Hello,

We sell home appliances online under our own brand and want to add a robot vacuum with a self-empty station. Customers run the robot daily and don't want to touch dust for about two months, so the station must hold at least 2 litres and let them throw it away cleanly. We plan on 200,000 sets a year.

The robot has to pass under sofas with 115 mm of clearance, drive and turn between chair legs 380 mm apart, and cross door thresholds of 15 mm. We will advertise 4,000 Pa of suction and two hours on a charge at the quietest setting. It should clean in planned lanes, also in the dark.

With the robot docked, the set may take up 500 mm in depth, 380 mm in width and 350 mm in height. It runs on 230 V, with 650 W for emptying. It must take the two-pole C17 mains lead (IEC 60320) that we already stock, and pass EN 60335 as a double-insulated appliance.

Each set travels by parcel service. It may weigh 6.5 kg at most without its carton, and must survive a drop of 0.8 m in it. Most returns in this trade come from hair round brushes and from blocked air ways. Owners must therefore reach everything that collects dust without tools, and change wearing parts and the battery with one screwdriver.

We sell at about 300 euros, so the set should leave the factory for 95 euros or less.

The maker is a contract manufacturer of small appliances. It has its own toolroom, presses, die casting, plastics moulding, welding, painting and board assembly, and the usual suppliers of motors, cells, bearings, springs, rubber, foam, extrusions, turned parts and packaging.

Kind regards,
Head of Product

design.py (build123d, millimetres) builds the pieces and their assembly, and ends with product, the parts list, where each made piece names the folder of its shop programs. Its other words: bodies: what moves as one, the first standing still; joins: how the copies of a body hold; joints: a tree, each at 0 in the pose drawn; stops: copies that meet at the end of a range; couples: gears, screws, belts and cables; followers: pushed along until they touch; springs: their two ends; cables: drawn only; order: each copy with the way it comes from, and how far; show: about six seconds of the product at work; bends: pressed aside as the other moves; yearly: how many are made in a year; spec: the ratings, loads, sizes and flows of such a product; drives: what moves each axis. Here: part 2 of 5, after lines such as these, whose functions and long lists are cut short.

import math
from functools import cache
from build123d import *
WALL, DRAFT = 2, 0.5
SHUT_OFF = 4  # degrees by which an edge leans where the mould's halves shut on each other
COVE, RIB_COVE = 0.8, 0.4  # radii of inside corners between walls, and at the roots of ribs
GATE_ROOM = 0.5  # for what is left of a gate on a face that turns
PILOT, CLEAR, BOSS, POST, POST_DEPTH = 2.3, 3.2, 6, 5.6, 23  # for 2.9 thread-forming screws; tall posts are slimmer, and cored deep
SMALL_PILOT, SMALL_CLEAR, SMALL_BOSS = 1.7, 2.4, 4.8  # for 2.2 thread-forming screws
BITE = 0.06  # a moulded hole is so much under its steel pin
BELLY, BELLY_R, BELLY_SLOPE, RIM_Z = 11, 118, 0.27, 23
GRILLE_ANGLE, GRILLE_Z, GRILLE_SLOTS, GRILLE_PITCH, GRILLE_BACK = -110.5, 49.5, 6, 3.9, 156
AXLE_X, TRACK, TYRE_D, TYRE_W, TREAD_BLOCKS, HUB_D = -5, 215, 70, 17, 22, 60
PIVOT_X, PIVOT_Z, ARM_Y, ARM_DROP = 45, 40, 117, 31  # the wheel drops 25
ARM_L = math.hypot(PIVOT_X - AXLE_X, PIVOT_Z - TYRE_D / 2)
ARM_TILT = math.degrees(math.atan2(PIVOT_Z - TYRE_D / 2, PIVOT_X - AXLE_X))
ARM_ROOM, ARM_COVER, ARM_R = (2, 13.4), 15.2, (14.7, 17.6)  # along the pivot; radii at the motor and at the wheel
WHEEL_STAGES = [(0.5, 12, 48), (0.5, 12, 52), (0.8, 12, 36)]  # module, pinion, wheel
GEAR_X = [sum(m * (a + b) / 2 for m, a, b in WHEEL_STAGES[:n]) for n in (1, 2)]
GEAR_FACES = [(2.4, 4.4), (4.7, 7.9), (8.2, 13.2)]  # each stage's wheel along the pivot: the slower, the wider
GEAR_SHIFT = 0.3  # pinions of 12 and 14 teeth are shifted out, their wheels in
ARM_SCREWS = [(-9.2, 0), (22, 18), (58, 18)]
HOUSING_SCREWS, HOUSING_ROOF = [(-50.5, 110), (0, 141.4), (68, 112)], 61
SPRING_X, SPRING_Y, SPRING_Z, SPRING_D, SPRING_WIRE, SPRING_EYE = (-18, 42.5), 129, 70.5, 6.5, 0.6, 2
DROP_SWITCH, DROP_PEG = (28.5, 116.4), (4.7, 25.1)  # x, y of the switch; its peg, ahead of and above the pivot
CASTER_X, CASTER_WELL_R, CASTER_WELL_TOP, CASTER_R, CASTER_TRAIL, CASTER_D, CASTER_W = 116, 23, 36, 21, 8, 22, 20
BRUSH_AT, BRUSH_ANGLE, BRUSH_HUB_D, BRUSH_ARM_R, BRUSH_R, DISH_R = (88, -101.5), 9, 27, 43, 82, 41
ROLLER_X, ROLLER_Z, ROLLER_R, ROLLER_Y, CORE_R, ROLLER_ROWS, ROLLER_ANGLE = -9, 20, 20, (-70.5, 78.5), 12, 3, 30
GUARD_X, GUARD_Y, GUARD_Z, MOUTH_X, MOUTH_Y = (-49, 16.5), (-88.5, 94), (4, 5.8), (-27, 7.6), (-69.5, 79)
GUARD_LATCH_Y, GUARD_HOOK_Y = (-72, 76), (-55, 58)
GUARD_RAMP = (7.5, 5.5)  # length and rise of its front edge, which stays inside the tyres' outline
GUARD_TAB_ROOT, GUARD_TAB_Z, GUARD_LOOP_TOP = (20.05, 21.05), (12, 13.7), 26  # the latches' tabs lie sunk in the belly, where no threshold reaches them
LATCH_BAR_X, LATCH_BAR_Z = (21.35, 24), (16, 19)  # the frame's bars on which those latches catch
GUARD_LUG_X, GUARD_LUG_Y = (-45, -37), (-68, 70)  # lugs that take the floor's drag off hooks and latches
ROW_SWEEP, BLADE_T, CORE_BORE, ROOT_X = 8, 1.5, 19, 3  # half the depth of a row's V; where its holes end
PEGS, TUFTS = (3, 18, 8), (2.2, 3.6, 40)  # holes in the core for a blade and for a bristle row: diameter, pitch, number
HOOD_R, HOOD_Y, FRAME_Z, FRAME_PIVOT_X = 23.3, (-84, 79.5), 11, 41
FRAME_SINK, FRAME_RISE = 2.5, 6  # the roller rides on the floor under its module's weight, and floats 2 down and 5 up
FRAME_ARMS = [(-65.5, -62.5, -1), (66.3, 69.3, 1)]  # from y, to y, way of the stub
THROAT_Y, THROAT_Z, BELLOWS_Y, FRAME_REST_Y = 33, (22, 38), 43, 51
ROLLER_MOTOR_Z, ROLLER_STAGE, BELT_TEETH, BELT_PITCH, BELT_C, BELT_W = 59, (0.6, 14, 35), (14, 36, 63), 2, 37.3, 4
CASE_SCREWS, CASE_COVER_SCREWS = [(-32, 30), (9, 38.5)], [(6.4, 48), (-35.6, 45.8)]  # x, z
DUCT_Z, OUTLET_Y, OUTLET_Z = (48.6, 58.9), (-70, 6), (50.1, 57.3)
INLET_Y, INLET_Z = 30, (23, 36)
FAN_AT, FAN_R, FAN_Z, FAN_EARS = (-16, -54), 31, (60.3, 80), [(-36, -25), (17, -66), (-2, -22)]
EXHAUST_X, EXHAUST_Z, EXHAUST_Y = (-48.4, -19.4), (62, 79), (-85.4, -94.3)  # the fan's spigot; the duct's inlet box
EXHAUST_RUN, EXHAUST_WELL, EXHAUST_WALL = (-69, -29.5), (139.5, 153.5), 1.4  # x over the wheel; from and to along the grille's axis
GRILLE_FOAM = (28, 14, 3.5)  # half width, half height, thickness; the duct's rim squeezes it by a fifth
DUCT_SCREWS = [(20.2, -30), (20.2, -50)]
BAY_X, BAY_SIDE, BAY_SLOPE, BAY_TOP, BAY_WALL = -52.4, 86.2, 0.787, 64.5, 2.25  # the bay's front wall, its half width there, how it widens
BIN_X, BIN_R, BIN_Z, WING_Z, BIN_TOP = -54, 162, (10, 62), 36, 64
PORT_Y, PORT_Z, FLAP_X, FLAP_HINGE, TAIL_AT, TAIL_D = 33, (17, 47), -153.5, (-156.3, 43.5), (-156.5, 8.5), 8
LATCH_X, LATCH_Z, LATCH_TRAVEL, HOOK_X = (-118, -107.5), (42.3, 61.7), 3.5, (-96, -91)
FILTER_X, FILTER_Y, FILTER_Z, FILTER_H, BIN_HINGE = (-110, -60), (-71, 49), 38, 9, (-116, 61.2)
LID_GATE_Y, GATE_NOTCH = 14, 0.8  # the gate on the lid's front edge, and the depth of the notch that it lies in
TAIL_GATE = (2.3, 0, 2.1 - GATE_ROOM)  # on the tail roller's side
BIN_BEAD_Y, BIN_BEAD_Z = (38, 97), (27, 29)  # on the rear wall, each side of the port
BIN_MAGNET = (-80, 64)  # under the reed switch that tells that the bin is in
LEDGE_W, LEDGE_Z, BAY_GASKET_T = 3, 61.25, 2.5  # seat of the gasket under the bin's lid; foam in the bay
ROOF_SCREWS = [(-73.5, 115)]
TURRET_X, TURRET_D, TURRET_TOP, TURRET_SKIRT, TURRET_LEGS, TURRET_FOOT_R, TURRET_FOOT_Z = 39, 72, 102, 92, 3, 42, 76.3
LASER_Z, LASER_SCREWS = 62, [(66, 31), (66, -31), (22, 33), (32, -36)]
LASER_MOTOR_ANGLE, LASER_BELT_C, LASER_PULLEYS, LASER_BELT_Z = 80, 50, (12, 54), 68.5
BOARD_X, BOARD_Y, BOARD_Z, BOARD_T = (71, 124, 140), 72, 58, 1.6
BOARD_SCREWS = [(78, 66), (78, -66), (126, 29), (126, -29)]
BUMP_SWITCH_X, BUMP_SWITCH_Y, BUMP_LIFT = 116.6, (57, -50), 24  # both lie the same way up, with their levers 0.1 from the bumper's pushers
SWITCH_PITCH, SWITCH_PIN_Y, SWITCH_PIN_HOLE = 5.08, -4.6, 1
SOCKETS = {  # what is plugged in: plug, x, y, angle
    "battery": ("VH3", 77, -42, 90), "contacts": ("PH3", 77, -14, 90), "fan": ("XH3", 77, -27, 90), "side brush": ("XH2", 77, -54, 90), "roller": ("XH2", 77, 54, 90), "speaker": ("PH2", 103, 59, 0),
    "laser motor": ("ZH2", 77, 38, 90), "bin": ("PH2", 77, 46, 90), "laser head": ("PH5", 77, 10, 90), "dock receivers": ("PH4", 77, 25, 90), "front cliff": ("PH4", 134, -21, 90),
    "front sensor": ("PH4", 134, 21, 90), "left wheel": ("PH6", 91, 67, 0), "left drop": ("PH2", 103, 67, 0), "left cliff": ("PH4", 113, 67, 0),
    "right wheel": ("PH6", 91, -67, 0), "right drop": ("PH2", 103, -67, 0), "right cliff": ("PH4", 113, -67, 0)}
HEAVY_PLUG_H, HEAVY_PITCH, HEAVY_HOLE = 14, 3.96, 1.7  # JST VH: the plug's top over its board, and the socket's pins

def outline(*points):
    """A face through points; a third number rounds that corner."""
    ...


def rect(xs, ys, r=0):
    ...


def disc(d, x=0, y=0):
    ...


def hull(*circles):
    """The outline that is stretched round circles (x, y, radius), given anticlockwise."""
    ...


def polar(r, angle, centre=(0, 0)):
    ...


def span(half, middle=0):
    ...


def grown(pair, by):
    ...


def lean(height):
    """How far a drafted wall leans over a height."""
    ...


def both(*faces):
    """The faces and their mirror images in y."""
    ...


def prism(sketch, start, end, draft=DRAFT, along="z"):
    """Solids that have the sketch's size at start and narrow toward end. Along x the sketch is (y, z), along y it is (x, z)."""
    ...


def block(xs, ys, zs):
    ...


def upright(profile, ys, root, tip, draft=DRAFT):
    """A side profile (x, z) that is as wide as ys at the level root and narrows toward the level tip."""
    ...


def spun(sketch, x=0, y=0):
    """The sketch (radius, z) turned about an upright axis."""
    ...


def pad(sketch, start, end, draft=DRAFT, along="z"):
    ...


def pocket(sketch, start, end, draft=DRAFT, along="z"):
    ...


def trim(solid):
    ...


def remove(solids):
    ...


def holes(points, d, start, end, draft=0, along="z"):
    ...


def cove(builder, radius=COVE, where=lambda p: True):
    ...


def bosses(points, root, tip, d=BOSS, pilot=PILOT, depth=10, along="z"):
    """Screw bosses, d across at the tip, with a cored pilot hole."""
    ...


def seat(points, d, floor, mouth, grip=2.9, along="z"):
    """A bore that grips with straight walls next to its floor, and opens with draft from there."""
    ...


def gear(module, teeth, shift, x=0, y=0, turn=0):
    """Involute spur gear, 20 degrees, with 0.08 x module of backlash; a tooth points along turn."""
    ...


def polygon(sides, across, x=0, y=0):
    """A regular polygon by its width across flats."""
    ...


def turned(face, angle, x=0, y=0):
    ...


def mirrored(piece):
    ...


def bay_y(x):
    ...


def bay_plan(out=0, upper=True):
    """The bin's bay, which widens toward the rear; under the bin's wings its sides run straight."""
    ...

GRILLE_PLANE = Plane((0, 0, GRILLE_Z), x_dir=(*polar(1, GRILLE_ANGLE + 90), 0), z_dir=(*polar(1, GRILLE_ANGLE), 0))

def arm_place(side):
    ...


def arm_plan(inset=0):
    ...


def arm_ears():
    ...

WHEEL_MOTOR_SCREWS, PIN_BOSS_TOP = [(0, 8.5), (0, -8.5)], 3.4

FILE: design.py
@cache
def make_arm_left():
    floor, rim = ARM_ROOM
    height = SPRING_Z - PIVOT_Z
    with BuildPart() as arm:
        pad(arm_plan(), rim, 0, 2 * DRAFT)
        pocket(arm_plan(1.4), rim, floor, 2 * DRAFT)
        cove(arm)
        bosses(ARM_SCREWS[:1], 0, rim, SMALL_BOSS, SMALL_PILOT, 11)
        pad([disc(SMALL_BOSS, *p) for p in ARM_SCREWS[1:]], rim, 0)
        holes(ARM_SCREWS[1:], SMALL_PILOT + 0.1, rim, floor, DRAFT)
        # sleeve round the motor, whose end is the inboard trunnion
        pad(disc(2 * ARM_R[0] - 0.5), 0, -19.2, 1.5 * DRAFT)
        pad(disc(27.8), -19.2, -22.5, 2 * DRAFT)
        holes([(0, 0)], 24.6, 0, -23, -DRAFT)
        cove(arm, 0.7, lambda p: abs(p.Z) < 0.1 and p.length < 12.4)  # within the radius of the motor's can
        holes([(0, 0)], 6.5, -1, 3)
        holes(WHEEL_MOTOR_SCREWS, 2.2, -1, 3)
        # seats of the gear pins and the output bush
        pad([disc(4.4, x) for x in GEAR_X], floor, PIN_BOSS_TOP, 2 * DRAFT)
        cove(arm, RIB_COVE, lambda p: abs(p.Z - floor) < 0.1 and abs(p.Y) < 3)
        holes([(x, 0) for x in GEAR_X], 2 - BITE / 3, PIN_BOSS_TOP, 0.9)
        pocket(disc(17, GEAR_X[0]) - disc(11, GEAR_X[0]), floor, floor - GATE_ROOM / 2, 0)  # for the first gear's gate
        pad(disc(15.6, ARM_L), 0, -7, 1)
        cove(arm, COVE, lambda p: abs(p.Z) < 0.1 and math.dist((p.X, p.Y), (ARM_L, 0)) < 8)
        holes([(ARM_L, 0)], 12 - BITE, floor, -6)
        holes([(ARM_L, 0)], 8.6, -5, -8)
        # lever with the eye for the spring's hook, and the peg that trips the drop switch in the last 4 degrees
        lever = outline((-2.5, 14), (2.5, 14), (2.5, height - 1.5), (5.5, height - 1.5), (5.5, height + 1.5), (2.5, height + 1.5), (2.5, height + 4.2, 1), (-2.5, height + 4.2, 1))
        ahead, up = DROP_PEG
        pad(turned((lever + hull((-ahead, up, 1.6), (0, up, 2.4)) - disc(SPRING_EYE, 0, height)).face(), ARM_TILT), rim, rim - 2.8, 0)
        pad(turned(disc(3.1, -ahead, up), ARM_TILT), rim - 2.8, 2)
    return arm.part


@cache
def make_arm_right():
    return mirrored(make_arm_left())


@cache
def make_arm_cover_left():
    rim = ARM_ROOM[1]
    with BuildPart() as cover:
        pad([arm_plan(), *arm_ears()], rim, ARM_COVER, 0)
        pad(disc(11), ARM_COVER, 17, 0)
        pad(disc(7), 17, 19.6, 0)  # outboard trunnion
        holes([(0, 0)], 3.8, rim, 18, DRAFT)
        grooves = disc(29, ARM_L) + disc(10, GEAR_X[1]) - disc(21, ARM_L) - disc(4, GEAR_X[1])
        pocket(grooves, rim, rim + GATE_ROOM, 0)  # what is left of the gears' gates runs in these
        pad(disc(3.8, ARM_L), rim, rim - 4, DRAFT)  # carries the output gear's outer end
        pad([disc(4.6, x) for x in GEAR_X], ARM_COVER, ARM_COVER + 0.9, 0)  # blind seats keep the gear pins in
        holes([(x, 0) for x in GEAR_X], 2.1, rim, ARM_COVER - 0.2)
        holes(ARM_SCREWS, SMALL_CLEAR, rim, ARM_COVER)
    return cover.part


@cache
def make_arm_cover_right():
    return mirrored(make_arm_cover_left())


def wheel_gear(stage, is_wheel):
    """A stage's pinion, with a tooth toward the wheel, or its wheel, with a gap toward the motor."""
    module, pinion, wheel = WHEEL_STAGES[stage]
    return gear(module, wheel, -GEAR_SHIFT, turn=180 / wheel) if is_wheel else gear(module, pinion, GEAR_SHIFT)


@cache
def make_wheel_pinion():
    with BuildPart() as pinion:
        pad(wheel_gear(0, False), 2.1, 5.4, 0)
        holes([(0, 0)], 1.94, 2, 6)
    return pinion.part


@cache
def make_first_gear():
    with BuildPart() as cluster:
        pad(wheel_gear(0, True), *GEAR_FACES[0], 0)
        pad(wheel_gear(1, False), GEAR_FACES[0][1], GEAR_FACES[1][1] + 0.2, 0)
        pad(disc(4.4), GEAR_FACES[1][1] + 0.2, 13.3)
        holes([(0, 0)], 5.2, GEAR_FACES[0][0], PIN_BOSS_TOP + 0.1, 2 * DRAFT)
        holes([(0, 0)], 2.15, 2, 14)
    return cluster.part


@cache
def make_second_gear():
    with BuildPart() as cluster:
        pad(disc(4.4), GEAR_FACES[1][0], PIN_BOSS_TOP + 0.1)
        pad(wheel_gear(1, True), *GEAR_FACES[1], 0)
        pad(wheel_gear(2, False), GEAR_FACES[1][1], 13.3, 0)
        holes([(0, 0)], 2.15, 2, 14)
    return cluster.part


@cache
def make_output_gear():
    with BuildPart() as output:
        pad(wheel_gear(2, True), *GEAR_FACES[2], 0)
        pocket(disc(23) - disc(9.6), GEAR_FACES[2][1], 10.7, 0)
        pad(disc(9.6), GEAR_FACES[2][0], 2.1)
        pad(disc(7.8), 2.1, -7.2)  # journal
        pad(polygon(6, 6.4), -7.2, -14.7)  # drives the hub
        holes([(0, 0)], 4, 13.2, -4, DRAFT)
        holes([(0, 0)], PILOT + 0.1, -15, -3, DRAFT)
    return output.part


HUB_Z = (-1 - TYRE_W, -1)


@cache
def make_wheel_hub():
    z0, z1 = HUB_Z
    with BuildPart() as hub:
        pad(disc(HUB_D), z0, z1)
        holes([(0, 0)], HUB_D - 3.6, z1, -14.7, 2 * DRAFT)
        holes([(0, 0)], HUB_D - 4.4, z0, -16.5)
        pad(disc(10.8), -15, -7.2)
        cove(hub, COVE, lambda p: abs(p.Z + 14.7) < 0.1)
        pad([turned(rect((5, HUB_D / 2 - 1.5), span(0.6)), 60 * k) for k in range(6)], -15, -9, 1)
        pocket(polygon(6, 6.5), -7.2, -14.7)
        holes([(0, 0)], CLEAR, -18, -14)
    return hub.part


@cache
def make_tyre():
    middle, r = sum(HUB_Z) / 2, TYRE_D / 2
    with BuildPart() as tyre:
        for side in (1, -1):  # two staggered rows of blocks
            points = []
            for k in range(TREAD_BLOCKS):
                at = 90 - ARM_TILT + 360 * (k + (side > 0) / 2) / TREAD_BLOCKS
                points += [polar(r - 2.3, at - 5), polar(r, at - 3.6), polar(r, at + 3.6), polar(r - 2.3, at + 5)]
            pad(outline(*points), middle, middle + side * TYRE_W / 2)
        pocket(disc(HUB_D), HUB_Z[0], HUB_Z[1])
    return tyre.part


def housing_skin(inset=0):
    """A low hood over the arm and an arch over the wheel."""
    plan = outline((-45 + inset, 95.3 + inset), (63 - inset, 95.3 + inset), (63 - inset, 132.6 - inset / 2), (57 - inset / 2, 136.3 - inset), (-27.3 + inset, 136.3 - inset),
                   (-27.3 + inset, 122.3 - inset), (-45 + inset, 122.3 - inset))
    arch = prism(disc(79 - 2 * inset, AXLE_X, TYRE_D / 2), 80, 140, 0, "y")[0] & prism(rect(span(60), (95.3 + inset, 120.3 - inset)), PIVOT_Z - inset, 80)[0]
    hood = prism(plan, PIVOT_Z - inset, HOUSING_ROOF - inset)[0] - prism(outline((-50, 42), (-27, 65), (-50, 65)), 80, 140, 0, "y")[0].translate((inset * 1.4, 0, 0))
    return hood + arch


def lever_slot():
    swing = math.radians(ARM_DROP)
    return PIVOT_X - (HOUSING_ROOF - PIVOT_Z) * math.tan(swing) - 2.5 / math.cos(swing), PIVOT_X + 3.2


def nose_room():
    return prism(rect((SPRING_X[0] - 0.9, SPRING_X[0] + 4), span(2.2, SPRING_Y)), HOUSING_ROOF - 3, SPRING_Z - 1.5, SHUT_OFF)


def switch_barbs():
    """The rooms under the two barbs that hold the drop switch, with their windows in the roof."""
    x, y = DROP_SWITCH
    return prism([rect(span(1.95, x + 1.75), sorted((y + s * 5.45, y + s * 6.6))) for s in (1, -1)], HOUSING_ROOF - 3, HOUSING_ROOF + 5.85)


@cache
def make_wheel_housing_left():
    x, y = DROP_SWITCH
    with BuildPart() as housing:
        add(housing_skin())
        pad([hull((a, b, 3.6), (min(max(a, -43.5), 61.5), min(b, 135), 3.6)) for a, b in HOUSING_SCREWS], PIVOT_Z, PIVOT_Z + 2, 0)
        remove(housing_skin(1.8))
        cove(housing)
        holes(HOUSING_SCREWS, CLEAR, 30, 45)
        holes([(PIVOT_X, PIVOT_Z)], 28, 94, 99, along="y")
        holes([(PIVOT_X, PIVOT_Z)], 7.3, 133, 137, along="y")
        pocket([rect(lever_slot(), span(2.2, SPRING_Y)), rect(span(1.9, PIVOT_X + DROP_PEG[0]), (118.6, SPRING_Y + 2.2))], HOUSING_ROOF - 3, HOUSING_ROOF + 1, 0)
        # the arm stops under this rib when the robot stands
        ear = arm_place(1) * Pos(*ARM_SCREWS[1])
        pad(rect(span(1, ear.position.X), (121, 130)), ear.position.Z + SMALL_BOSS / 2 + 0.1, HOUSING_ROOF - 1, 0)
        pad(rect(span(1, ear.position.X), (119, 135.5)), HOUSING_ROOF - 1, HOUSING_ROOF + 1.4, 0)
        # post with the eye for the spring's hook; its nose lies over a window for the mould
        a = SPRING_X[0]
        post = outline((a - 9, HOUSING_ROOF - 1), (a + 3, HOUSING_ROOF - 1), (a + 3, SPRING_Z + 1.5), (a, SPRING_Z + 1.5), (a, SPRING_Z + 4.2), (a - 3, SPRING_Z + 4.2))
        add(upright(post, span(1.3, SPRING_Y), HOUSING_ROOF - 1, 80))
        remove(nose_room())
        holes([(a - 2.5, SPRING_Z)], SPRING_EYE, *span(2, SPRING_Y), along="y")
        # pegs and snap arms for the drop switch
        pad([disc(1.8, x, y + s * SWITCH_HOLES / 2) for s in (1, -1)], HOUSING_ROOF - 1, HOUSING_ROOF + 3, 0)
        top = HOUSING_ROOF + 5.85
        arm = [(5.95, HOUSING_ROOF - 1), (7.7, HOUSING_ROOF - 1), (7.55, top + 1.6), (6.6, top + 1.6), (5.95, top + 0.3)]
        flanks = prism(rect(span(1.9, x + 1.75), span(10, y)), HOUSING_ROOF, top + 2, SHUT_OFF)[0]
        add([snap & flanks for snap in prism([outline(*[(y + s * u, z) for u, z in arm]) for s in (1, -1)], *span(5, x), 0, "x")])
        remove(switch_barbs())
    return housing.part


@cache
def make_wheel_housing_right():
    return mirrored(make_wheel_housing_left())


def coil(d, wire, length):
    with BuildPart() as spring:
        pad(disc(d) - disc(d - 2 * wire), 0, length, 0)
    return spring.part


@cache
def make_wheel_spring():
    return coil(SPRING_D, SPRING_WIRE, SPRING_X[1] - SPRING_X[0])


# ======================================================================== Robot: caster and side brush
def fork_skin(inset=0):
    r = CASTER_R - inset
    return spun(outline((0, 7 + inset), (r - 0.7, 7 + inset, 12 - inset), (r, 30 + inset), (0, 30 + inset)))


def roller_room(out=0):
    return prism(rect((-30, CASTER_D / 2 - CASTER_TRAIL + 0.7 + out), span(CASTER_W / 2 + 0.4 + out), 2 + out), 5, CASTER_D + 0.8 + out)[0]


@cache
def make_caster_fork():
    with BuildPart() as fork:
        add(fork_skin())
        remove(fork_skin(1.8) - roller_room(2.2))
        remove(roller_room())
        pad(disc(8.4), CASTER_WELL_TOP - 0.1, CASTER_D + 2, -DRAFT)
        cove(fork)
        seat([(0, 0)], 3.96, CASTER_D + 2.4, CASTER_WELL_TOP, 7.5)
        holes([(-CASTER_TRAIL, CASTER_D / 2)], 3 - BITE, -25, 25, along="y")
    return fork.part


@cache
def make_caster_roller():
    r, half = CASTER_D / 2, CASTER_W / 2
    with BuildPart() as roller:
        with BuildSketch(Plane.XZ):
            with BuildLine():
                ThreePointArc((r - 2, -half), (r, 0), (r - 2, half))
                Polyline((r - 2, half), (r - 3.4, half), (r - 3.6, 1), (3.4, 1), (3.2, half), (1.75, half), (1.6, 0), (1.75, -half), (3.2, -half), (3.4, -1), (r - 3.6, -1), (r - 3.4, -half), (r - 2, -half))
            make_face()
        revolve(axis=Axis.Z)
        cove(roller)
    return roller.part


STEM = (4, 21, 7, 1.6)  # shank, its length, head, its height


@cache
def make_caster_stem():
    d, length, head, height = STEM
    with BuildPart() as stem:
        add(spun(outline((0, -length), (d / 2 - 0.4, -length), (d / 2, 0.6 - length), (d / 2, 0), (head / 2, 0, 0.3), (head / 2, height, 0.5), (0, height))))
    return stem.part


BRUSH_COURSE = [(10, 14.6), (22, 13.7), (33, 11.6), (BRUSH_ARM_R, 8.4)]  # radius and height of an arm's middle


@cache
def make_brush_tuft():
    """A bundle of nylon bristles that fans out toward the floor."""
    (r0, z0), (r1, z1) = BRUSH_COURSE[-2:]
    course = [(r1 - 5, z1 + 5 * (z0 - z1) / (r1 - r0), 1.1, 0.7), (r1, z1, 1.1, 0.7), (56, 5, 1.5, 0.8), (70, 2.6, 2.4, 0.8), (BRUSH_R, 0.8, 3.8, 0.8)]
    with BuildPart() as tuft:
        loft([rect(span(w), span(h, z)).moved(Plane.YZ.offset(r).location) for r, z, w, h in course], ruled=True)
        pocket([outline((72, y * 0.6), (BRUSH_R + 1, y - 0.4), (BRUSH_R + 1, y + 0.4)) for y in (-1.4, 1.4)], -1, 6, 0)
    return tuft.part


BRUSH_CORE = [(0, 11.6), (3.4, 11.6), (3.5, 9.4), (5, 9.7), (5.1, 12.6), (9.6, 12.6), (9.6, 14), (5.4, 14), (5.2, 17.5), (0, 17.5)]  # radius and height


@cache
def make_brush_hub():
    """The rigid middle of the side brush: it takes the square shaft and the screw, and the rubber keys through its flange."""
    with BuildPart() as hub:
        add(spun(outline(*BRUSH_CORE)))
        pocket(polygon(4, 5.05), 13.5, 18, 0)
        holes([(0, 0)], CLEAR, 10, 15)
        holes([polar(7.5, 60 * k) for k in range(6)], 2.2, 12, 15)
    return hub.part


@cache
def make_side_brush():
    r = BRUSH_HUB_D / 2
    arm = outline(*[(x, z + 1.5) for x, z in BRUSH_COURSE], *[(x, z - 1.5) for x, z in BRUSH_COURSE[::-1]])
    with BuildPart() as brush:
        add(spun(outline(BRUSH_CORE[3], (r - 2, 11.2, 3), (r, 13), (r, 15.5), (r - 0.1, 17.5), (r - 2, 17.5), (r - 2.2, 14), (5.1, 14), BRUSH_CORE[4])))
        add([s.rotate(Axis.Z, 120 * k) for k in range(3) for s in prism(arm, -2.6, 2.6, 0, "y")])
        remove([make_brush_hub(), *[make_brush_tuft().rotate(Axis.Z, 120 * k) for k in range(3)]])
    return brush.part


# ======================================================================== Robot: roller module
def belt_idler():
    """(x, z) of the gear that lies at the belt's distance from the roller and at the stage's distance from the motor."""
    mesh, rise = ROLLER_STAGE[0] * (ROLLER_STAGE[1] + ROLLER_STAGE[2]) / 2, ROLLER_MOTOR_Z - ROLLER_Z
    return polar(BELT_C, 90 + math.degrees(math.acos((BELT_C ** 2 + rise ** 2 - mesh ** 2) / (2 * BELT_C * rise))), (ROLLER_X, ROLLER_Z))


IDLER = belt_idler()
MESH_ANGLE = math.degrees(math.atan2(IDLER[1] - ROLLER_MOTOR_Z, IDLER[0] - ROLLER_X))
ROLLER_MOTOR_SCREWS = [polar(8, MESH_ANGLE + s * 90, (ROLLER_X, ROLLER_MOTOR_Z)) for s in (1, -1)]
CASE_Y, IDLER_BOSS_Y = (HOOD_Y[1], 81.5, 91, 92.8), 83.9  # back, floor, rim, cover; top of the idler's boss


def hood_section(inset=0, foot=FRAME_Z):
    r = HOOD_R - inset
    legs = outline((ROLLER_X - r - lean(ROLLER_Z - foot), foot), (ROLLER_X + r + lean(ROLLER_Z - foot), foot), (ROLLER_X + r, ROLLER_Z), (ROLLER_X - r, ROLLER_Z))
    return legs + (disc(2 * r, ROLLER_X, ROLLER_Z) & rect(span(50), (ROLLER_Z, 60)))


def throat(inset=0):
    return rect(span(THROAT_Y - inset), grown(THROAT_Z, -inset), 4 - inset)


def frame_rests():
    """Two ears that land on the chassis when the roller has sunk as far as it may: x, y and underside of each."""
    ears = [(span(6, -25), (HOOD_Y[0] - 9, HOOD_Y[0] + 1), -31), ((13.3, 22), span(5, FRAME_REST_Y), GUARD_X[1] + 0.7)]
    return [(xs, ys, BELLY + WALL + (FRAME_PIVOT_X - lands) * math.tan(math.radians(FRAME_SINK))) for xs, ys, lands in ears]


def latch_bars():
    """Plans of the bars that stand out from the frame's arms, one for each of the guard's latches."""
    return [rect(LATCH_BAR_X, sorted(((a + b) / 2, latch + way * 6))) for (a, b, way), latch in zip(FRAME_ARMS, GUARD_LATCH_Y)]


@cache
def make_roller_frame():
    y0, y1 = HOOD_Y
    with BuildPart() as frame:
        add(upright(hood_section(), (y0, 200), FRAME_Z, 60))
        pad(rect((GUARD_X[0], ROLLER_X), HOOD_Y) - rect((-60, ROLLER_X - HOOD_R), span(BELLOWS_Y)), FRAME_Z, FRAME_Z + 1.8, 0)
        pad(throat(), ROLLER_X - 12, -43, DRAFT, "x")
        for x, z in CASE_SCREWS:
            add(upright(disc(5.4, x, z) + outline((x - 3, FRAME_Z + 1), (x + 3, FRAME_Z + 1), (x + 2.7, z), (x - 2.7, z)), (y1 - 9, 200), FRAME_Z, 60))
        remove(block(span(99), (y1, 300), (0, 60)))
        holes(CASE_SCREWS, SMALL_PILOT + 0.1, y1, y1 - 7, DRAFT, "y")
        remove(upright(hood_section(1.7, 5), (y0 + 1.7, 200), 5, 60))
        pocket(throat(1.7), -44, ROLLER_X - 8, DRAFT, "x")
        # web with the notch for the roller's cap
        add(upright(hood_section(1) - rect(span(7.1, ROLLER_X), (0, ROLLER_Z + 7.1)), (ROLLER_Y[0] - 4.4, ROLLER_Y[0] - 2.4), ROLLER_Z + HOOD_R, 0))
        cove(frame, COVE, lambda p: p.Z > ROLLER_Z + HOOD_R - 3 and p.Y < ROLLER_Y[0] or abs(p.Z - FRAME_Z - 1.8) < 0.1 and abs(p.X - ROLLER_X + HOOD_R) < 0.5)
        cove(frame, COVE, lambda p: abs(p.Y) < THROAT_Y + 1 and p.X < ROLLER_X and p.Z > THROAT_Z[0] - 1)  # the throat's root
        # arms to the pivot, each with a bar for one of the guard's latches
        for a, b, way in FRAME_ARMS:
            add(upright(outline((13.5, 11.5), (15, 11.5), (17.5, LATCH_BAR_Z[0]), (FRAME_PIVOT_X + 3.5, LATCH_BAR_Z[0], 3), (FRAME_PIVOT_X + 3.5, 24, 3), (13.2, 25)), (a, b), FRAME_Z, 30))
            pad(disc(5, FRAME_PIVOT_X, ROLLER_Z), (a + b) / 2, (a + b) / 2 + way * 7, 0, "y")
        pad(latch_bars(), *LATCH_BAR_Z, 0)
        pocket([rect((GUARD_X[0] + 3.4, GUARD_X[0] + 7), span(4.3, y)) for y in GUARD_HOOK_Y], 10, 14, 0)  # slots for the guard's hooks
        pocket([rect(grown(GUARD_LUG_X, 0.1), span(1, y)) for y in GUARD_LUG_Y], 10, 14, 0)
        for xs, ys, level in frame_rests():
            pad(rect(xs, ys), level, level + 2.4, 0)
    return frame.part


def case_plan(inset=0):
    return hull((ROLLER_X, ROLLER_Z, 13.8 - inset), (ROLLER_X, ROLLER_MOTOR_Z, 14 - inset), (*IDLER, 13.2 - inset))

@cache
def make_drive_case():
    back, floor, rim, _ = CASE_Y
    roller = [(ROLLER_X, ROLLER_Z)]
    with BuildPart() as case:
        pad([hood_section(), *[disc(6, *p) for p in CASE_SCREWS]], back, floor, 0, "y")
        pad(case_plan(-0.1), back, rim, 2 * DRAFT, "y")
        pocket(case_plan(1.4), rim, floor, 2 * DRAFT, "y")
        cove(case, 0.7, lambda p: case_plan(1).is_inside((p.X, p.Z, 0)))
        bosses(CASE_COVER_SCREWS, back, rim, SMALL_BOSS, SMALL_PILOT, 9, "y")
        pad(disc(19.4, *roller[0]), floor - 1, 85.5, 4 * DRAFT, "y")
        seat(roller, 16.1, 80.5, 86, 2.5, "y")
        holes(roller, 13.4, 79, 81, -4 * DRAFT, "y")
        holes([(ROLLER_X, ROLLER_MOTOR_Z)], 10.1, 79, 82, along="y")
        holes(ROLLER_MOTOR_SCREWS, 2.7, 79, 82, along="y")
        holes(CASE_SCREWS, SMALL_CLEAR, 79, 82, along="y")
        pocket(disc(16, *IDLER) - disc(10, *IDLER), floor, floor - GATE_ROOM / 2, 0, "y")  # for the idler's gate
        pad(disc(6.2, *IDLER), floor, IDLER_BOSS_Y, 2 * DRAFT, "y")
        seat([IDLER], 3 - BITE / 2, 80.4, IDLER_BOSS_Y, 3.3, "y")
    return case.part


@cache
def make_drive_cover():
    _, _, rim, top = CASE_Y
    with BuildPart() as cover:
        pad([case_plan(), *[disc(SMALL_BOSS + 0.4, *p) for p in CASE_COVER_SCREWS]], rim, top, 0, "y")
        holes(CASE_COVER_SCREWS, SMALL_CLEAR, rim, top, along="y")
        pad(disc(5.6, *IDLER), top, top + 0.8, 0, "y")
        holes([IDLER], 3.1, rim, top - 0.3, along="y")
        holes([(ROLLER_X, ROLLER_Z)], 7.2, rim, top, along="y")
    return cover.part


def on_roller_drive(x, z, turn=0):
    """Pieces of the roller's drive are built along z, which lies along the robot's y."""
    return Plane((x, 0, z), x_dir=(math.cos(math.radians(turn)), 0, math.sin(math.radians(turn))), z_dir=(0, 1, 0)).location


def belt_radius(teeth):
    return teeth * BELT_PITCH / (2 * math.pi)


def pulley(teeth):
    """Round-tooth pulley of 2 mm pitch: the outside lies 0.254 under the pitch line, and the grooves clear the belt's teeth of 0.76."""
    r, edges = belt_radius(teeth) - 0.254, []
    for k in range(teeth):
        at = 360 * k / teeth
        on = lambda depth, aside: polar(r - depth, at + math.degrees(aside / (r - depth)))
        edges += [Edge.make_line(on(0, -0.66), on(0.3, -0.56)), Edge.make_three_point_arc(on(0.3, -0.56), on(0.8, 0), on(0.3, 0.56)), Edge.make_line(on(0.3, 0.56), on(0, 0.66)),
                  Edge.make_three_point_arc(on(0, 0.66), on(0, math.pi * r / teeth), on(0, 2 * math.pi * r / teeth - 0.66))]
    return Face(Wire(edges))


@cache
def make_roller_pinion():
    with BuildPart() as pinion:
        pad(gear(ROLLER_STAGE[0], ROLLER_STAGE[1], GEAR_SHIFT), 81.7, 85.7, 0)
        holes([(0, 0)], 2.24, 81, 86)
    return pinion.part


@cache
def make_idler_gear():
    with BuildPart() as idler:
        pad(gear(ROLLER_STAGE[0], ROLLER_STAGE[2], -GEAR_SHIFT), 81.9, 85.7, 0)
        holes([(0, 0)], 7, 81.9, IDLER_BOSS_Y + 0.1, 2 * DRAFT)
        pad(pulley(BELT_TEETH[0]), 85.7, 90.9, 0)
        holes([(0, 0)], 3.15, 81, 91)
    return idler.part


@cache
def make_roller_pulley():
    with BuildPart() as wheel:
        pad(pulley(BELT_TEETH[1]), 86.6, 90.9, 0)
        pad(disc(24), 85.8, 86.6, 0)
        pocket(disc(18) - disc(7), 90.9, 87.8, 0)
        pad(disc(7), 90.9, 92.7, 0)
        pad(disc(10), 85.8, 85.5, 0)
        pad(disc(7.9), 85.5, 79.5, 0)
        add(prism(polygon(4, 5.7), 79.5, 71.5, 5)[0] & prism(disc(7.8), 79.5, 71.5)[0])  # drives the roller; tapered, so that the roller tilts out past the frame
        holes([(0, 0)], 3.4, 92.7, 77, DRAFT)
    return wheel.part


@cache
def make_roller_belt():
    big, small = belt_radius(BELT_TEETH[1]), belt_radius(BELT_TEETH[0])
    with BuildPart() as belt:
        pad(hull((0, 0, big + 0.38), (BELT_C, 0, small + 0.38)) - hull((0, 0, big - 0.254), (BELT_C, 0, small - 0.254)), 86.7, 86.7 + BELT_W, 0)
    return belt.part


# The roller is built along z, which lies along the robot's y.
ROLLER_MIDDLE = sum(ROLLER_Y) / 2


def core_skin():
    z0, z1 = ROLLER_Y
    return spun(outline((0, z0), (CORE_R - lean(ROLLER_MIDDLE - z0), z0), (CORE_R, ROLLER_MIDDLE), (CORE_R - lean(z1 - ROLLER_MIDDLE), z1), (0, z1)))


def core_bore():
    return prism(disc(CORE_BORE), ROLLER_Y[0], ROLLER_Y[1] - 9.5)[0]


@cache
def core_blank():
    z1 = ROLLER_Y[1]
    with BuildPart() as core:
        add(core_skin())
        remove(core_bore())
        pocket(disc(17) - disc(11), z1, z1 - 7.5)
        pocket(polygon(4, 5.7), z1, z1 - 7.5)
    return core.part


@cache
def make_roller_core():
    with BuildPart() as core:
        add(core_blank())
        remove([rod.rotate(Axis.Z, turn) for kind, turn in roller_rows() for rod in row_rods(kind)])
    return core.part


@cache
def make_roller_plug():
    z0 = ROLLER_Y[0]
    with BuildPart() as plug:
        pad(disc(24), z0, z0 - 1.8, 0)
        pad(disc(CORE_BORE - 0.15) - disc(CORE_BORE - 3.4), z0, z0 + 3, 0)
        pad(disc(5.9), z0 - 1.8, z0 - 9.3)
        holes([(0, 0)], 2.8, z0, z0 - 7.5, DRAFT)
        pocket(disc(15) - disc(9), z0 - 1.8, z0 - 1.8 + GATE_ROOM, 0)  # for the cap's gate
    return plug.part


@cache
def make_roller_cap():
    z0 = ROLLER_Y[0]
    with BuildPart() as cap:
        pad(polygon(4, 14), z0 - 2, z0 - 11.5)
        pocket(polygon(4, 11.2) - disc(9), z0 - 11.5, z0 - 4)
        holes([(0, 0)], 6.1, z0 - 2, z0 - 10)
    return cap.part


def roller_rows():
    """Blades and bristle rows by turns: the holes and the angle of each."""
    return [(kind, (360 * k + offset) / ROLLER_ROWS) for k in range(ROLLER_ROWS) for kind, offset in ((PEGS, 0), (TUFTS, 180))]


def row_point(along):
    """A point (y, z) of a row's V, so far from the roller's middle."""
    return ROW_SWEEP * (2 * abs(along) / (ROLLER_Y[1] - 1.5 - ROLLER_MIDDLE) - 1), ROLLER_MIDDLE + along


def row_holes(kind):
    _, pitch, count = kind
    return [row_point(pitch * (k - (count - 1) / 2)) for k in range(count)]


def row_rods(kind):
    """The room that the drill takes, with its point."""
    d = kind[0]
    drill = spun(outline((0, ROOT_X - 0.3 * d), (d / 2, ROOT_X), (d / 2, ROLLER_R + 1), (0, ROLLER_R + 1))).rotate(Axis.Y, 90)
    return [drill.translate((0, y, z)) for y, z in row_holes(kind)]


def chevron(thick, radius, draft):
    """A V-shaped wall that stands out along x from the core, up to a radius."""
    half = ROLLER_Y[1] - 1.5 - ROLLER_MIDDLE
    course = [row_point(along) for along in (-half, 0, half)]
    vee = outline(*[(y - thick / 2, z) for y, z in course], *[(y + thick / 2, z) for y, z in course[::-1]])
    return (prism(vee, ROOT_X, ROLLER_R + 1, draft, "x")[0] & prism(disc(2 * radius), *ROLLER_Y, 0)[0]) - core_skin()


@cache
def make_roller_blade():
    """Its pegs key it through the core's wall."""
    with BuildPart() as blade:
        add(row_rods(PEGS))
        trim(prism(disc(2 * CORE_R + 1.2), *ROLLER_Y, 0)[0])
        remove(core_bore())
        add(chevron(BLADE_T, ROLLER_R, DRAFT))
    return blade.part


@cache
def make_bristle_row():
    with BuildPart() as row:
        add(row_rods(TUFTS))
        trim(prism(disc(2 * ROLLER_R) - disc(CORE_BORE), *ROLLER_Y, 0)[0])
        add(chevron(0.8, CORE_R + 0.8, 0))
    return row.part


def guard_tab(y):
    return outline((GUARD_TAB_ROOT[0], y - 9.5), (32, y - 9.5, 7), (32, y + 9.5, 7), (GUARD_TAB_ROOT[0], y + 9.5))


def guard_latch(y):
    """A U-shaped spring with a barb, and a finger tab."""
    front, foot, barb, top = GUARD_X[1], GUARD_TAB_Z[0], LATCH_BAR_Z[1] + 0.05, GUARD_LOOP_TOP
    spring = outline((front - 1.2, FRAME_Z - 1), (front, FRAME_Z - 1), (front + 0.2, top - 1.2, 0.6), (19.85, top - 1.2, 0.6), (20.03, foot), (21.1, foot),
                     (21.2, barb), (22.1, barb), (22.1, barb + 0.65), (21.2, barb + 3.45), (21.05, top, 1), (front - 1, top, 1))
    tab = guard_tab(y) - rect((GUARD_TAB_ROOT[1], 26), span(5.2, y))
    gusset = outline(*[(y + u, GUARD_TAB_Z[1] + v) for u, v in ((-6.5, 0), (6.5, 0), (4, 3), (-4, 3))])  # ties the tab to the spring's leg
    return [upright(spring, span(5, y), FRAME_Z - 1, top + 1, SHUT_OFF), *prism(tab, *GUARD_TAB_Z, 0), *prism(gusset, *GUARD_TAB_ROOT, 0, "x")]


def guard_ramp(lift=0):
    """What lies under the guard's sloping front, on which an edge lifts the roller's frame; with lift, all under that depth of it."""
    (length, rise), x, z = GUARD_RAMP, GUARD_X[1], GUARD_Z[0] + lift
    return prism(outline((x - 2 * length, z - rise), (x + length, z - rise), (x + length, z + 2 * rise)), *grown(GUARD_Y, 1), 0, "y")[0]


@cache
def make_guard():
    z0, z1 = GUARD_Z
    x = GUARD_X[0]
    with BuildPart() as guard:
        pad(rect(GUARD_X, GUARD_Y, 1.5), FRAME_Z, z0)
        chamfer(guard.faces().sort_by(Axis.Z)[0].outer_wire().edges(), 0.8)
        remove(guard_ramp())
        rooms = prism([rect((x + 1.5, ROLLER_X - HOOD_R - 0.1), grown(GUARD_Y, -1.5)), rect((ROLLER_X - HOOD_R + 1.4, GUARD_X[1] - 2.6), grown(GUARD_Y, -1.5))], FRAME_Z, z1)
        remove([room - guard_ramp(z1 - z0) for room in rooms])
        pad(rect(span(5, ROLLER_X), span(0.8, ROLLER_Y[0] - 4)), z1 - 1, ROLLER_Z - 7.05)  # holds the roller's cap up
        pad([rect(GUARD_LUG_X, span(0.8, y)) for y in GUARD_LUG_Y], z1 - 1, FRAME_Z + 3)
        cove(guard, 0.7)
        pocket(rect(span(14.5, ROLLER_X), (90, 99)), FRAME_Z, z1, 0)  # room for the drive
        pocket(rect((x - 1, x + 2.5), span(BELLOWS_Y)), z1, FRAME_Z, -DRAFT)  # room for the bellows when the frame floats
        pocket(rect(MOUTH_X, MOUTH_Y), 0, z1 + 1, 0)
        pocket([rect((MOUTH_X[0] - 5, MOUTH_X[0]), span(0.5, y)) for y in grown(MOUTH_Y, -0.5)], z0, z0 + 0.5, 0)  # slits at the ends of the lip
        for y in GUARD_LATCH_Y:
            add(guard_latch(y))
        for y in GUARD_HOOK_Y:
            pocket(rect((x + 2.3, x + 3.7), span(4, y)), 0, z1, 0)
            add(upright(outline((x + 3.7, z1 - 1), (x + 4.8, z1 - 1), (x + 4.5, 15), (x + 3.6, 15), (x + 2.7, 13.3), (x + 2.7, 12.85), (x + 3.6, 12.85)), span(4, y), z0, 20, SHUT_OFF))
    return guard.part


LIP_SECTION = [(MOUTH_X[0] + x, z) for x, z in ((-2.5, GUARD_Z[1]), (0, GUARD_Z[1]), (0, GUARD_Z[0]), (5.5, 0.1), (6.2, 0.8), (1, 7), (-2.5, 7))]
LIP_Y = grown(MOUTH_Y, -0.5)


@cache
def make_guard_lip():
    with BuildPart() as lip:
        pad(outline(*LIP_SECTION), *LIP_Y, 0, "y")
    return lip.part


def throat_loft(*rings):
    """A solid through the throat's section; each ring is (x, inset)."""
    return Solid.make_loft([throat(inset).outer_wire().moved(Plane.YZ.offset(x).location) for x, inset in rings], ruled=True)


@cache
def make_bellows():
    """A cup that is bonded round the inlet; its floor turns back into a sleeve, which grips the throat and rolls as the frame floats.
    Its TPE is a soft grade of 30 Shore A, so that the frame's own weight bends it."""
    wall = BAY_X + BAY_WALL
    with BuildPart() as bellows:
        add(throat_loft((-34, -5.8), (-35, -6.3), (wall - 1, -6.5)))
        pad(rect(span(THROAT_Y + 9), (THROAT_Z[0] - 6.5, THROAT_Z[1] + 8.5), 10.5), wall + 0.8, wall - 1, 0, "x")
        remove(throat_loft((-34.8, -5.2), (-35.4, -5.5), (wall - 2, -5.7)))
        add(throat_loft((-34.4, -1.5), (-40, -0.6), (-43, -0.5)))
        remove(throat_loft((-34, -0.7), (-40, 0.3), (-43, 0.3)))
        pocket(bay_plan(BAY_WALL), BELLY, BAY_TOP)
    return bellows.part


@cache
def make_pivot_cap():
    with BuildPart() as cap:
        pad(hull((-2.5, 0, 2), (7.5, 0, 3.1)), 0, 2, 0)
        holes([(7.5, 0)], CLEAR, 0, 2)
    return cap.part


# ======================================================================== Robot: air ways
def duct_plan(inset=0):
    y0, y1 = grown(OUTLET_Y, 1.6 - inset)
    mouth = BAY_X + 0.3 - inset
    return outline((mouth, y0), (-40 + inset / 2, y0), (-28 + inset / 2, -80 + inset, 8), (10 - inset, -80 + inset, 22), (10 - inset, -28 - inset / 2, 20), (-42 - inset / 2, y1, 6), (mouth, y1))


@cache
def make_suction_duct():
    z0 = DUCT_Z[0]
    with BuildPart() as duct:
        pad(duct_plan(), OUTLET_Z[1], z0, 2 * DRAFT)
        pad([hull((5, y, 3.4), (x, y, 3.4)) for x, y in DUCT_SCREWS], z0, z0 + 2, 0)
        pocket(duct_plan(1.5), OUTLET_Z[1], OUTLET_Z[0], 2 * DRAFT)
        cove(duct, COVE, lambda p: abs(p.Z - OUTLET_Z[0]) < 0.1)
        holes(DUCT_SCREWS, CLEAR, z0, z0 + 2)
    return duct.part


@cache
def make_duct_lid():
    z0, z1 = OUTLET_Z[1], DUCT_Z[1]
    with BuildPart() as lid:
        pad([duct_plan(), *[hull((*FAN_AT, 8), (x, y, 3)) for x, y in FAN_EARS]], z0, z1, 0)
        pad(rect((BAY_X + 0.3, BAY_X + 2), grown(OUTLET_Y, 1.6)), z1, BAY_TOP - 0.1)  # fills the notch in the bay's wall
        cove(lid, COVE, lambda p: abs(p.X - BAY_X - 2) < 0.1 and p.Z > z1 - 0.1)
        pad((duct_plan(1.6) - duct_plan(2.6)) & rect((BAY_X + 4, 99), span(99)), z0, z0 - 1.2, 0)  # locates it for welding
        bosses(FAN_EARS, z0, z1 + 7, SMALL_BOSS, SMALL_PILOT, 7.4)
        holes([FAN_AT], 30, z0, z1)
    return lid.part


@cache
def make_fan_gasket():
    with BuildPart() as gasket:
        pad(disc(44) - disc(30), 0, 2, 0)
    return gasket.part


def exhaust_section(inset=0):
    return rect(grown(EXHAUST_X, -inset), grown(EXHAUST_Z, -inset))


def exhaust_storeys(inset=0):
    """The duct's plans, each with the level of its floor: the run over the wheel, the box at the fan, and the well behind the grille."""
    at_grille = lambda u, w: tuple(GRILLE_PLANE.from_local_coords((u, 0, w)))[:2]
    (x0, x1), (y0, y1), (w0, w1), u = grown(EXHAUST_X, EXHAUST_WALL + 0.2), EXHAUST_Y, EXHAUST_WELL, GRILLE_FOAM[0]
    box, well = [(x0, y0), (x1, y0), (x1, y1), (x0, y1)], [at_grille(u, w0), at_grille(u, w1), at_grille(-u, w1), at_grille(-u, w0)]
    meets = lambda x: (x, well[0][1] + (x - well[0][0]) * (well[3][1] - well[0][1]) / (well[3][0] - well[0][0]))
    run = [*box[:3], (EXHAUST_RUN[1], y1), meets(EXHAUST_RUN[1]), *well, meets(EXHAUST_RUN[0]), (EXHAUST_RUN[0], y1)]
    plan = lambda points: Face(outline(*points).outer_wire().offset_2d(-inset, Kind.INTERSECTION)) if inset else outline(*points)
    return [(plan(points), floor + inset) for points, floor in ((run, BAY_TOP + 1.8), (box, EXHAUST_Z[0] - EXHAUST_WALL), (well, GRILLE_Z - GRILLE_FOAM[1]))]


def exhaust_mouth():
    return rect(span(GRILLE_FOAM[0] - 2.5), span(GRILLE_FOAM[1] - 2.5), 1)


def exhaust_ear():
    x, y = ROOF_SCREWS[0]
    return disc(6.8, x, -y) + rect((x, EXHAUST_RUN[0]), span(3.4, -y))


@cache
def make_exhaust_duct():
    """A trough of 400 mm2 from the fan to the grille; the rim of its mouth squeezes the grille's foam."""
    top, floor = EXHAUST_Z[1], BAY_TOP + 1.8
    with BuildPart() as duct:
        for plan, level in exhaust_storeys():
            pad(plan, top, level)
        for plan, level in exhaust_storeys(EXHAUST_WALL):
            pocket(plan, top, level)
        cove(duct, EXHAUST_WALL / 2, lambda p: abs(p.Z - floor) > 0.1 or p.Y < EXHAUST_Y[1] + 1)  # but along the edge of the bin's roof
        pad(exhaust_ear(), floor, floor + 1.8, 0)
        pad(rect(span(0.7, EXHAUST_RUN[0]), span(3.4, -ROOF_SCREWS[0][1])), floor, top)  # stiffens the wall over the ear
        pocket(rect(grown(EXHAUST_X, 0.05), (EXHAUST_Y[0] - 2.5, EXHAUST_Y[0] + 1)), EXHAUST_Z[0], top, -DRAFT)  # takes the fan's spigot
        pocket(exhaust_mouth(), EXHAUST_WELL[1] - 3, EXHAUST_WELL[1] + 1, 0, GRILLE_PLANE)
        holes([(x, -y) for x, y in ROOF_SCREWS], CLEAR, floor, floor + 2)
    return duct.part


@cache
def make_exhaust_lid():
    top = EXHAUST_Z[1]
    outer, inner = [exhaust_storeys(EXHAUST_WALL + k)[0][0] for k in (0.1, 1.1)]
    with BuildPart() as lid:
        pad(exhaust_storeys()[0][0], top, top + EXHAUST_WALL, 0)
        pad((outer.fillet_2d(EXHAUST_WALL / 2, outer.vertices()) - inner) & rect(span(99), (-200, EXHAUST_Y[1] - 2)), top, top - 1, 0)  # locates it for welding
    return lid.part


# ======================================================================== Robot: laser
LASER_MOTOR = polar(LASER_BELT_C, LASER_MOTOR_ANGLE, (TURRET_X, 0))
LASER_MOTOR_SCREWS = [polar(8.5, LASER_MOTOR_ANGLE + s * 90, LASER_MOTOR) for s in (1, -1)]
LASER_PULLEY_BORE, LASER_BEARING_Z, HEAD_Z, HEAD_SCREWS = 2.03, 65, 74, [(0, 22.6), (0, -22.6)]
ROTOR_GATE = (22.6, 0, HEAD_Z - GATE_ROOM)  # sunk under the head's seat


@cache
def make_laser_base():
    z = LASER_Z
    with BuildPart() as base:
        pad([disc(60, TURRET_X), hull((TURRET_X, 0, 16), (*LASER_MOTOR, 13)), *[hull((TURRET_X, 0, 10), (x, y, 3.8)) for x, y in LASER_SCREWS]], z, z + 2, 0)
        pad(disc(28, TURRET_X), z + 1, LASER_BEARING_Z, 0)
        pad(disc(24.9, TURRET_X), LASER_BEARING_Z, LASER_BEARING_Z + 7)
        chamfer(base.edges().sort_by(Axis.Z)[-1], 0.4)
        holes([(TURRET_X, 0)], 21.2, LASER_BEARING_Z + 7, z + 2, 2 * DRAFT)
        holes([(TURRET_X, 0)], 9, z, z + 2)
        holes(LASER_SCREWS, CLEAR, z, z + 2)
        holes([LASER_MOTOR], 6.1, z, z + 2)
        holes(LASER_MOTOR_SCREWS, 2.2, z, z + 2)
    return base.part


def belt_groove(d):
    """Vee groove for the 1.5 round belt, whose middle runs on d: the rim's points from below."""
    r, z = d / 2, LASER_BELT_Z
    return [(r + 1, z - 2.2), (r + 1, z - 1.3), (r - 0.75, z - 0.45), (r - 0.75, z + 0.45), (r + 1, z + 1.3), (r + 1, z + 2.2)]


@cache
def make_laser_rotor():
    z, r = LASER_BEARING_Z, LASER_PULLEYS[1] / 2
    with BuildPart() as rotor:
        add(spun(outline((18.63, z + 0.5), (18.9, z), (20.2, z), (20.3, z + 7), (r - 2.1, z + 7), (r - 2, LASER_BELT_Z - 2.2), *belt_groove(LASER_PULLEYS[1]), (r + 0.9, HEAD_Z), (16.6, HEAD_Z), (16.6, z + 7), (18.53, z + 7))))
        holes(HEAD_SCREWS, SMALL_CLEAR, z + 6, HEAD_Z)
        holes([(s * ROTOR_GATE[0], 0) for s in (1, -1)], 4, HEAD_Z, ROTOR_GATE[2], SHUT_OFF)  # the second dimple keeps the balance
    return rotor.part


@cache
def make_laser_pulley():
    with BuildPart() as wheel:
        add(spun(outline((LASER_PULLEY_BORE / 2, LASER_BELT_Z - 2.2), *belt_groove(LASER_PULLEYS[0]), (LASER_PULLEY_BORE / 2, LASER_BELT_Z + 2.2))))
    return wheel.part


@cache
def make_laser_belt():
    small, big = [d / 2 for d in LASER_PULLEYS]
    path = hull((0, 0, big), (LASER_BELT_C, 0, small)).outer_wire()
    with BuildPart() as belt:
        add(Solid.sweep(Face(Wire.make_circle(0.75, Plane(path @ 0, z_dir=path % 0))), path))
    return belt.part


@cache
def make_main_board():
    with BuildPart() as board:
        pad(outline(*board_outline()), 0, BOARD_T, 0)
        holes(BOARD_SCREWS, CLEAR, -1, 3)
        holes([(x, y + k * HEAVY_PITCH) for kind, x, y, _ in SOCKETS.values() if kind == "VH3" for k in (-1, 0, 1)], HEAVY_HOLE, -1, 3)
        holes([(BUMP_SWITCH_X + SWITCH_PIN_Y, y + k * SWITCH_PITCH) for y in BUMP_SWITCH_Y for k in (-1, 0, 1)], SWITCH_PIN_HOLE, -1, 3)
    return board.part


def board_outline():
    back, side, front = BOARD_X
    half = [(front, 30), (side, 40), (side, BOARD_Y), (back, BOARD_Y)]
    return [*half, *[(x, -y) for x, y in half[::-1]]]


# ======================================================================== Robot: bin
def bin_plan(upper, inset=0):
    """The bin at its floor, or at its wings, which reach out to the bay's sides."""
    shift = (3.9 - 3 * upper + inset) * math.hypot(1, BAY_SLOPE) - upper * lean(WING_Z - BIN_Z[0]) - 0.3
    front = BIN_X - inset + upper * lean(WING_Z - BIN_Z[0])
    side = lambda x: (x, bay_y(x) - shift)
    half = [side(front), side(-120), (-200, 140)] if upper else [side(front), side(-93.5 - inset / 2), (-140, 98.5 - inset), (-200, 98.5 - inset)]
    return (outline(*half, *[(x, -y) for x, y in half[::-1]]) & disc(2 * (BIN_R - inset + upper * lean(WING_Z - BIN_Z[0])))).face()


def bin_storeys(inset=0):
    return prism(bin_plan(False, inset), BIN_Z[0] + inset, WING_Z + inset, -DRAFT) + prism(bin_plan(True, inset), WING_Z + inset, BIN_Z[1] + inset, -DRAFT)


def bin_skin(inset=0):
    lower, upper = bin_storeys(inset)
    return lower + upper


LATCH_BACK, LATCH_SEAT, LATCH_SPRING = 99, 88, (-104, 52)  # y of the latch's back and of its spring's seat; x, z of the spring
LATCH_SPRING_D, LATCH_WIRE = 5, 0.45
HOOK_TIP = bay_y(HOOK_X[0]) + 2.4
FLAP_STUDS = [(s * 20, INLET_Z[1] + 4) for s in (1, -1)]


def bin_openings():
    """Inlet, outlet and the holes for the flap's studs, as (y, z)."""
    return [rect(span(INLET_Y), INLET_Z, 1), rect(OUTLET_Y, OUTLET_Z, 1), *[disc(3, *p) for p in FLAP_STUDS]]


def bin_notches():
    return prism(rect((-200, -140), span(PORT_Y)), BIN_Z[0], 70, -DRAFT) + prism(both(*[rect(grown(xs, 0.2), (103, 130)) for xs in (LATCH_X, HOOK_X)]), LATCH_Z[0] - 0.1, 70, -DRAFT)


def bead_zones(out=0):
    return [block((-250, -100), sorted(s * y for y in grown(BIN_BEAD_Y, out)), grown(BIN_BEAD_Z, out)) for s in (1, -1)]


@cache
def make_bin_body():
    z0, z1 = BIN_Z
    with BuildPart() as body:
        add(bin_skin())
        remove(bin_skin(1.6))
        inside = bin_skin(0.8)
        # walls of the dust chamber, which funnel toward the emptying port and run on to the rear wall as its cheeks
        funnel = outline((-54, 76), (-123, 76), (-146, PORT_Y), (-162, PORT_Y), (-162, PORT_Y + 2), (-146.9, PORT_Y + 2), (-124, 77.7), (-54, 77.7))
        # pockets for the latches: guides, spring seat, rests
        guides = outline((LATCH_X[0] - 1.8, 112), (LATCH_X[0] - 1.8, LATCH_SEAT - 1.6), (HOOK_X[1] + 1.8, LATCH_SEAT - 1.6), (HOOK_X[1] + 1.8, 116), (HOOK_X[1] + 0.2, 116), (HOOK_X[1] + 0.2, LATCH_SEAT),
                         (LATCH_X[0] - 0.2, LATCH_SEAT), (LATCH_X[0] - 0.2, 112))
        add([s & inside for s in prism(both(funnel, guides), z1, z0 + 1, -DRAFT)])
        rests = both(*[rect(span(0.6, x), (LATCH_SEAT - 1, 125)) for x in (-112, -97)])
        add([s & inside for s in prism(rests, LATCH_Z[0] - 0.1, z0 + 1, -DRAFT)])
        pad(both(rect(span(0.6, LATCH_SPRING[0]), (LATCH_SEAT - 1, LATCH_SEAT + 5))), LATCH_SPRING[1] - 2.6, z0 + 1, -DRAFT)
        pad(both(*[rect(span(0.6, x), (LATCH_SEAT - 1, LATCH_BACK - LATCH_TRAVEL)) for x in (-112, -97)]), LATCH_Z[0] - 0.1, LATCH_Z[1] - 2)  # end the latches' travel
        cove(body, COVE, lambda p: min(abs(p.Z - z) for z in (WING_Z, LATCH_Z[0], LATCH_SPRING[1] - 2.6)) > 0.2)  # but where the latches and their springs lie
        cove(body, 0.5, lambda p: abs(p.Z - WING_Z) < 0.1)  # under the wings, where the bay's ribs pass
        remove(bin_notches())
        pocket(bin_openings(), BIN_X - 2, BIN_X + 2, 0, "x")
        holes(FLAP_STUDS, 4.4, BIN_X + 0.4, BIN_X - 0.3, 45, "x")  # sunk for the studs' heads
        pocket(rect((-119, -74), span(32), 9), z0, z0 + 0.4, 0)  # sunk field underneath
        add([zone & spun(rect((BIN_R - 0.5, BIN_R + 0.7), BIN_BEAD_Z)) for zone in bead_zones()])
    return body.part


def filter_plan(out=0):
    return rect(grown(FILTER_X, out), grown(FILTER_Y, out), 1 + max(out - 2, 0))


def lid_recess(out=0):
    """The lid lies sunk over the filter; behind the gasket's ledge a trough takes its hinge. Each comes with the level of its floor."""
    x, z = BIN_HINGE
    ys = grown(FILTER_Y, LEDGE_W + out)
    return (rect((x, FILTER_X[1] + LEDGE_W + out), ys), LEDGE_Z - out), (rect((x - 3.3 - out, x + 2.8 + out), ys), z - 2.6 - out)


@cache
def make_bin_top():
    z0, z1 = BIN_Z[1], BIN_TOP
    with BuildPart() as top:
        pad(bin_plan(True, -lean(z0 - WING_Z)), z0, z1, 0)
        pad(filter_plan(1.6), z0, FILTER_Z)
        pad(rect((FILTER_X[1], BIN_X - 1.18), grown(OUTLET_Y, 1.7)), z0, OUTLET_Z[0] - 1.6)  # tunnel to the outlet
        for plan, floor in lid_recess(1.6):
            pad(plan, z0, floor)
        for plan, floor in lid_recess():
            pocket(plan, z1, floor)
        pocket(rect(span(GATE_NOTCH, FILTER_X[1] + LEDGE_W), span(4, LID_GATE_Y), 0.5), z1, z1 - 1.7)  # room for what is left of the lid's gate
        pocket(filter_plan(), z1, FILTER_Z + 1.6)
        pocket(filter_plan(-2), 30, 45, 0)  # with the filter out, the bin is tipped out and wiped through here
        pad(disc(9.4, *BIN_MAGNET), z0, z1 - 4.6, 0)
        holes([BIN_MAGNET], 6.1, z1, z1 - 3)
        pocket(rect(OUTLET_Y, OUTLET_Z), FILTER_X[1] - 1, BIN_X, 0, "x")
        holes([BIN_HINGE], 1.5 - BITE, *grown(FILTER_Y, LEDGE_W + 2), along="y")
    return top.part


@cache
def make_filter_gasket():
    with BuildPart() as gasket:
        pad(filter_plan(LEDGE_W - 0.2) - filter_plan(), 0, 1.5, 0)
    return gasket.part


@cache
def make_bin_lid():
    """The suction pulls it onto its gasket, and the bay's roof keeps it shut."""
    x, z = BIN_HINGE
    ys = grown(FILTER_Y, LEDGE_W - 0.3)
    with BuildPart() as lid:
        pad(rect((x - 1.5, FILTER_X[1] + LEDGE_W - 0.3), ys, 1), BIN_TOP - 1.7, BIN_TOP, 0)
        pad([rect(span(4, sum(FILTER_X) / 2), span(0.7, y)) for y in grown(FILTER_Y, -1.1)], BIN_TOP - 1, FILTER_Z + 1.6 + FILTER_H)  # hold the filter down
        pad(rect(span(0.85, x), grown(ys, -1)), BIN_TOP - 1, z - 2)  # spreads the stop's load between the knuckles
        for y, way in zip(ys, (1, -1)):
            pad(disc(4.6, x, z) + rect((x - 1.5, x + 2.3), (z, BIN_TOP - 1)), y, y + way * 12, 0, "y")
            holes([BIN_HINGE], 1.7, y, y + way * 5, along="y")
        pocket(rect((-70, -64), span(12, sum(ys) / 2), 2), BIN_TOP - 0.7, BIN_TOP, 0)  # nail grip
    return lid.part


def sill_pockets(foot=BIN_Z[0]):
    """The port's sill is cored from below."""
    return prism(both(rect((-170, FLAP_X), (6.4, PORT_Y - 2)) & disc(2 * BIN_R - 3.6)), PORT_Z[0] - 1.8, foot, -DRAFT)


@cache
def make_bin_port():
    """The surround of the emptying flap, with the fork for the tail roller. It is welded in shear between the body's cheeks, and its tongue onto the body's floor."""
    z0, z1 = BIN_Z
    back = FLAP_X + 1.8
    with BuildPart() as port:
        pad(outline((-170, z0 + 0.5), (TAIL_AT[0], z0 + 0.3), (-140, z0 + 0.55), (-140, z0 + 1.6), (-137, z0 + 1.6), (-137, z0 + 2.7), (back, z0 + 2.9), (back, PORT_Z[1] + 1.7), (-170, PORT_Z[1] + 2)), -40, 40, 0, "y")
        add(prism(outline((-170, PORT_Z[1]), (-150, PORT_Z[1]), (-150, z1 - 0.2), (-163, z1)), -40, 40, 0, "y")[0] - spun(rect((0, BIN_R - 1.5), (0, 70))))
        trim(prism(rect((-200, 0), span(PORT_Y)), z0, 70, -DRAFT)[0])
        trim(spun(outline((0, 0), (BIN_R - lean(z0), 0), (BIN_R + lean(70 - z0), 70), (0, 70))))
        pocket(rect(span(PORT_Y - 2.6), PORT_Z, 1), FLAP_X, -170, -DRAFT, "x")
        pocket(rect(span(26), (PORT_Z[0] + 3, 38.5), 2), FLAP_X - 1, FLAP_X + 3, 0, "x")
        remove(sill_pockets())
        cove(port, 0.5, lambda p: p.X < back + 1)  # but for the step that takes the body's floor
        x, z = TAIL_AT
        for s in (1, -1):
            pad(disc(5, x, z) + rect(span(2.5, x), (z, z0 + 1)), s * 2.3, s * 4.6, 0, "y")
        pocket(rect(span(2.3), (0, z + TAIL_D / 2 + 0.4)), x + TAIL_D / 2 + 0.5, -170, -DRAFT, "x")
        holes([TAIL_AT], 2 - BITE, -6, 6, along="y")
        holes([FLAP_HINGE], 2 - BITE, -40, 40, along="y")
    return port.part


@cache
def make_tail_roller():
    with BuildPart() as roller:
        add(spun(outline((1.1, -2.1), (TAIL_D / 2 - 0.1, -2.1, 0.8), (TAIL_D / 2, 0), (TAIL_D / 2 - 0.1, 2.1, 0.8), (1.1, 2.1))))
        for s in (1, -1):  # a groove in each side, one of which holds the gate
            pocket(disc(2 * TAIL_GATE[0] + 1.5) - disc(2 * TAIL_GATE[0] - 1.5), s * 2.1, s * TAIL_GATE[2], SHUT_OFF)
    return roller.part
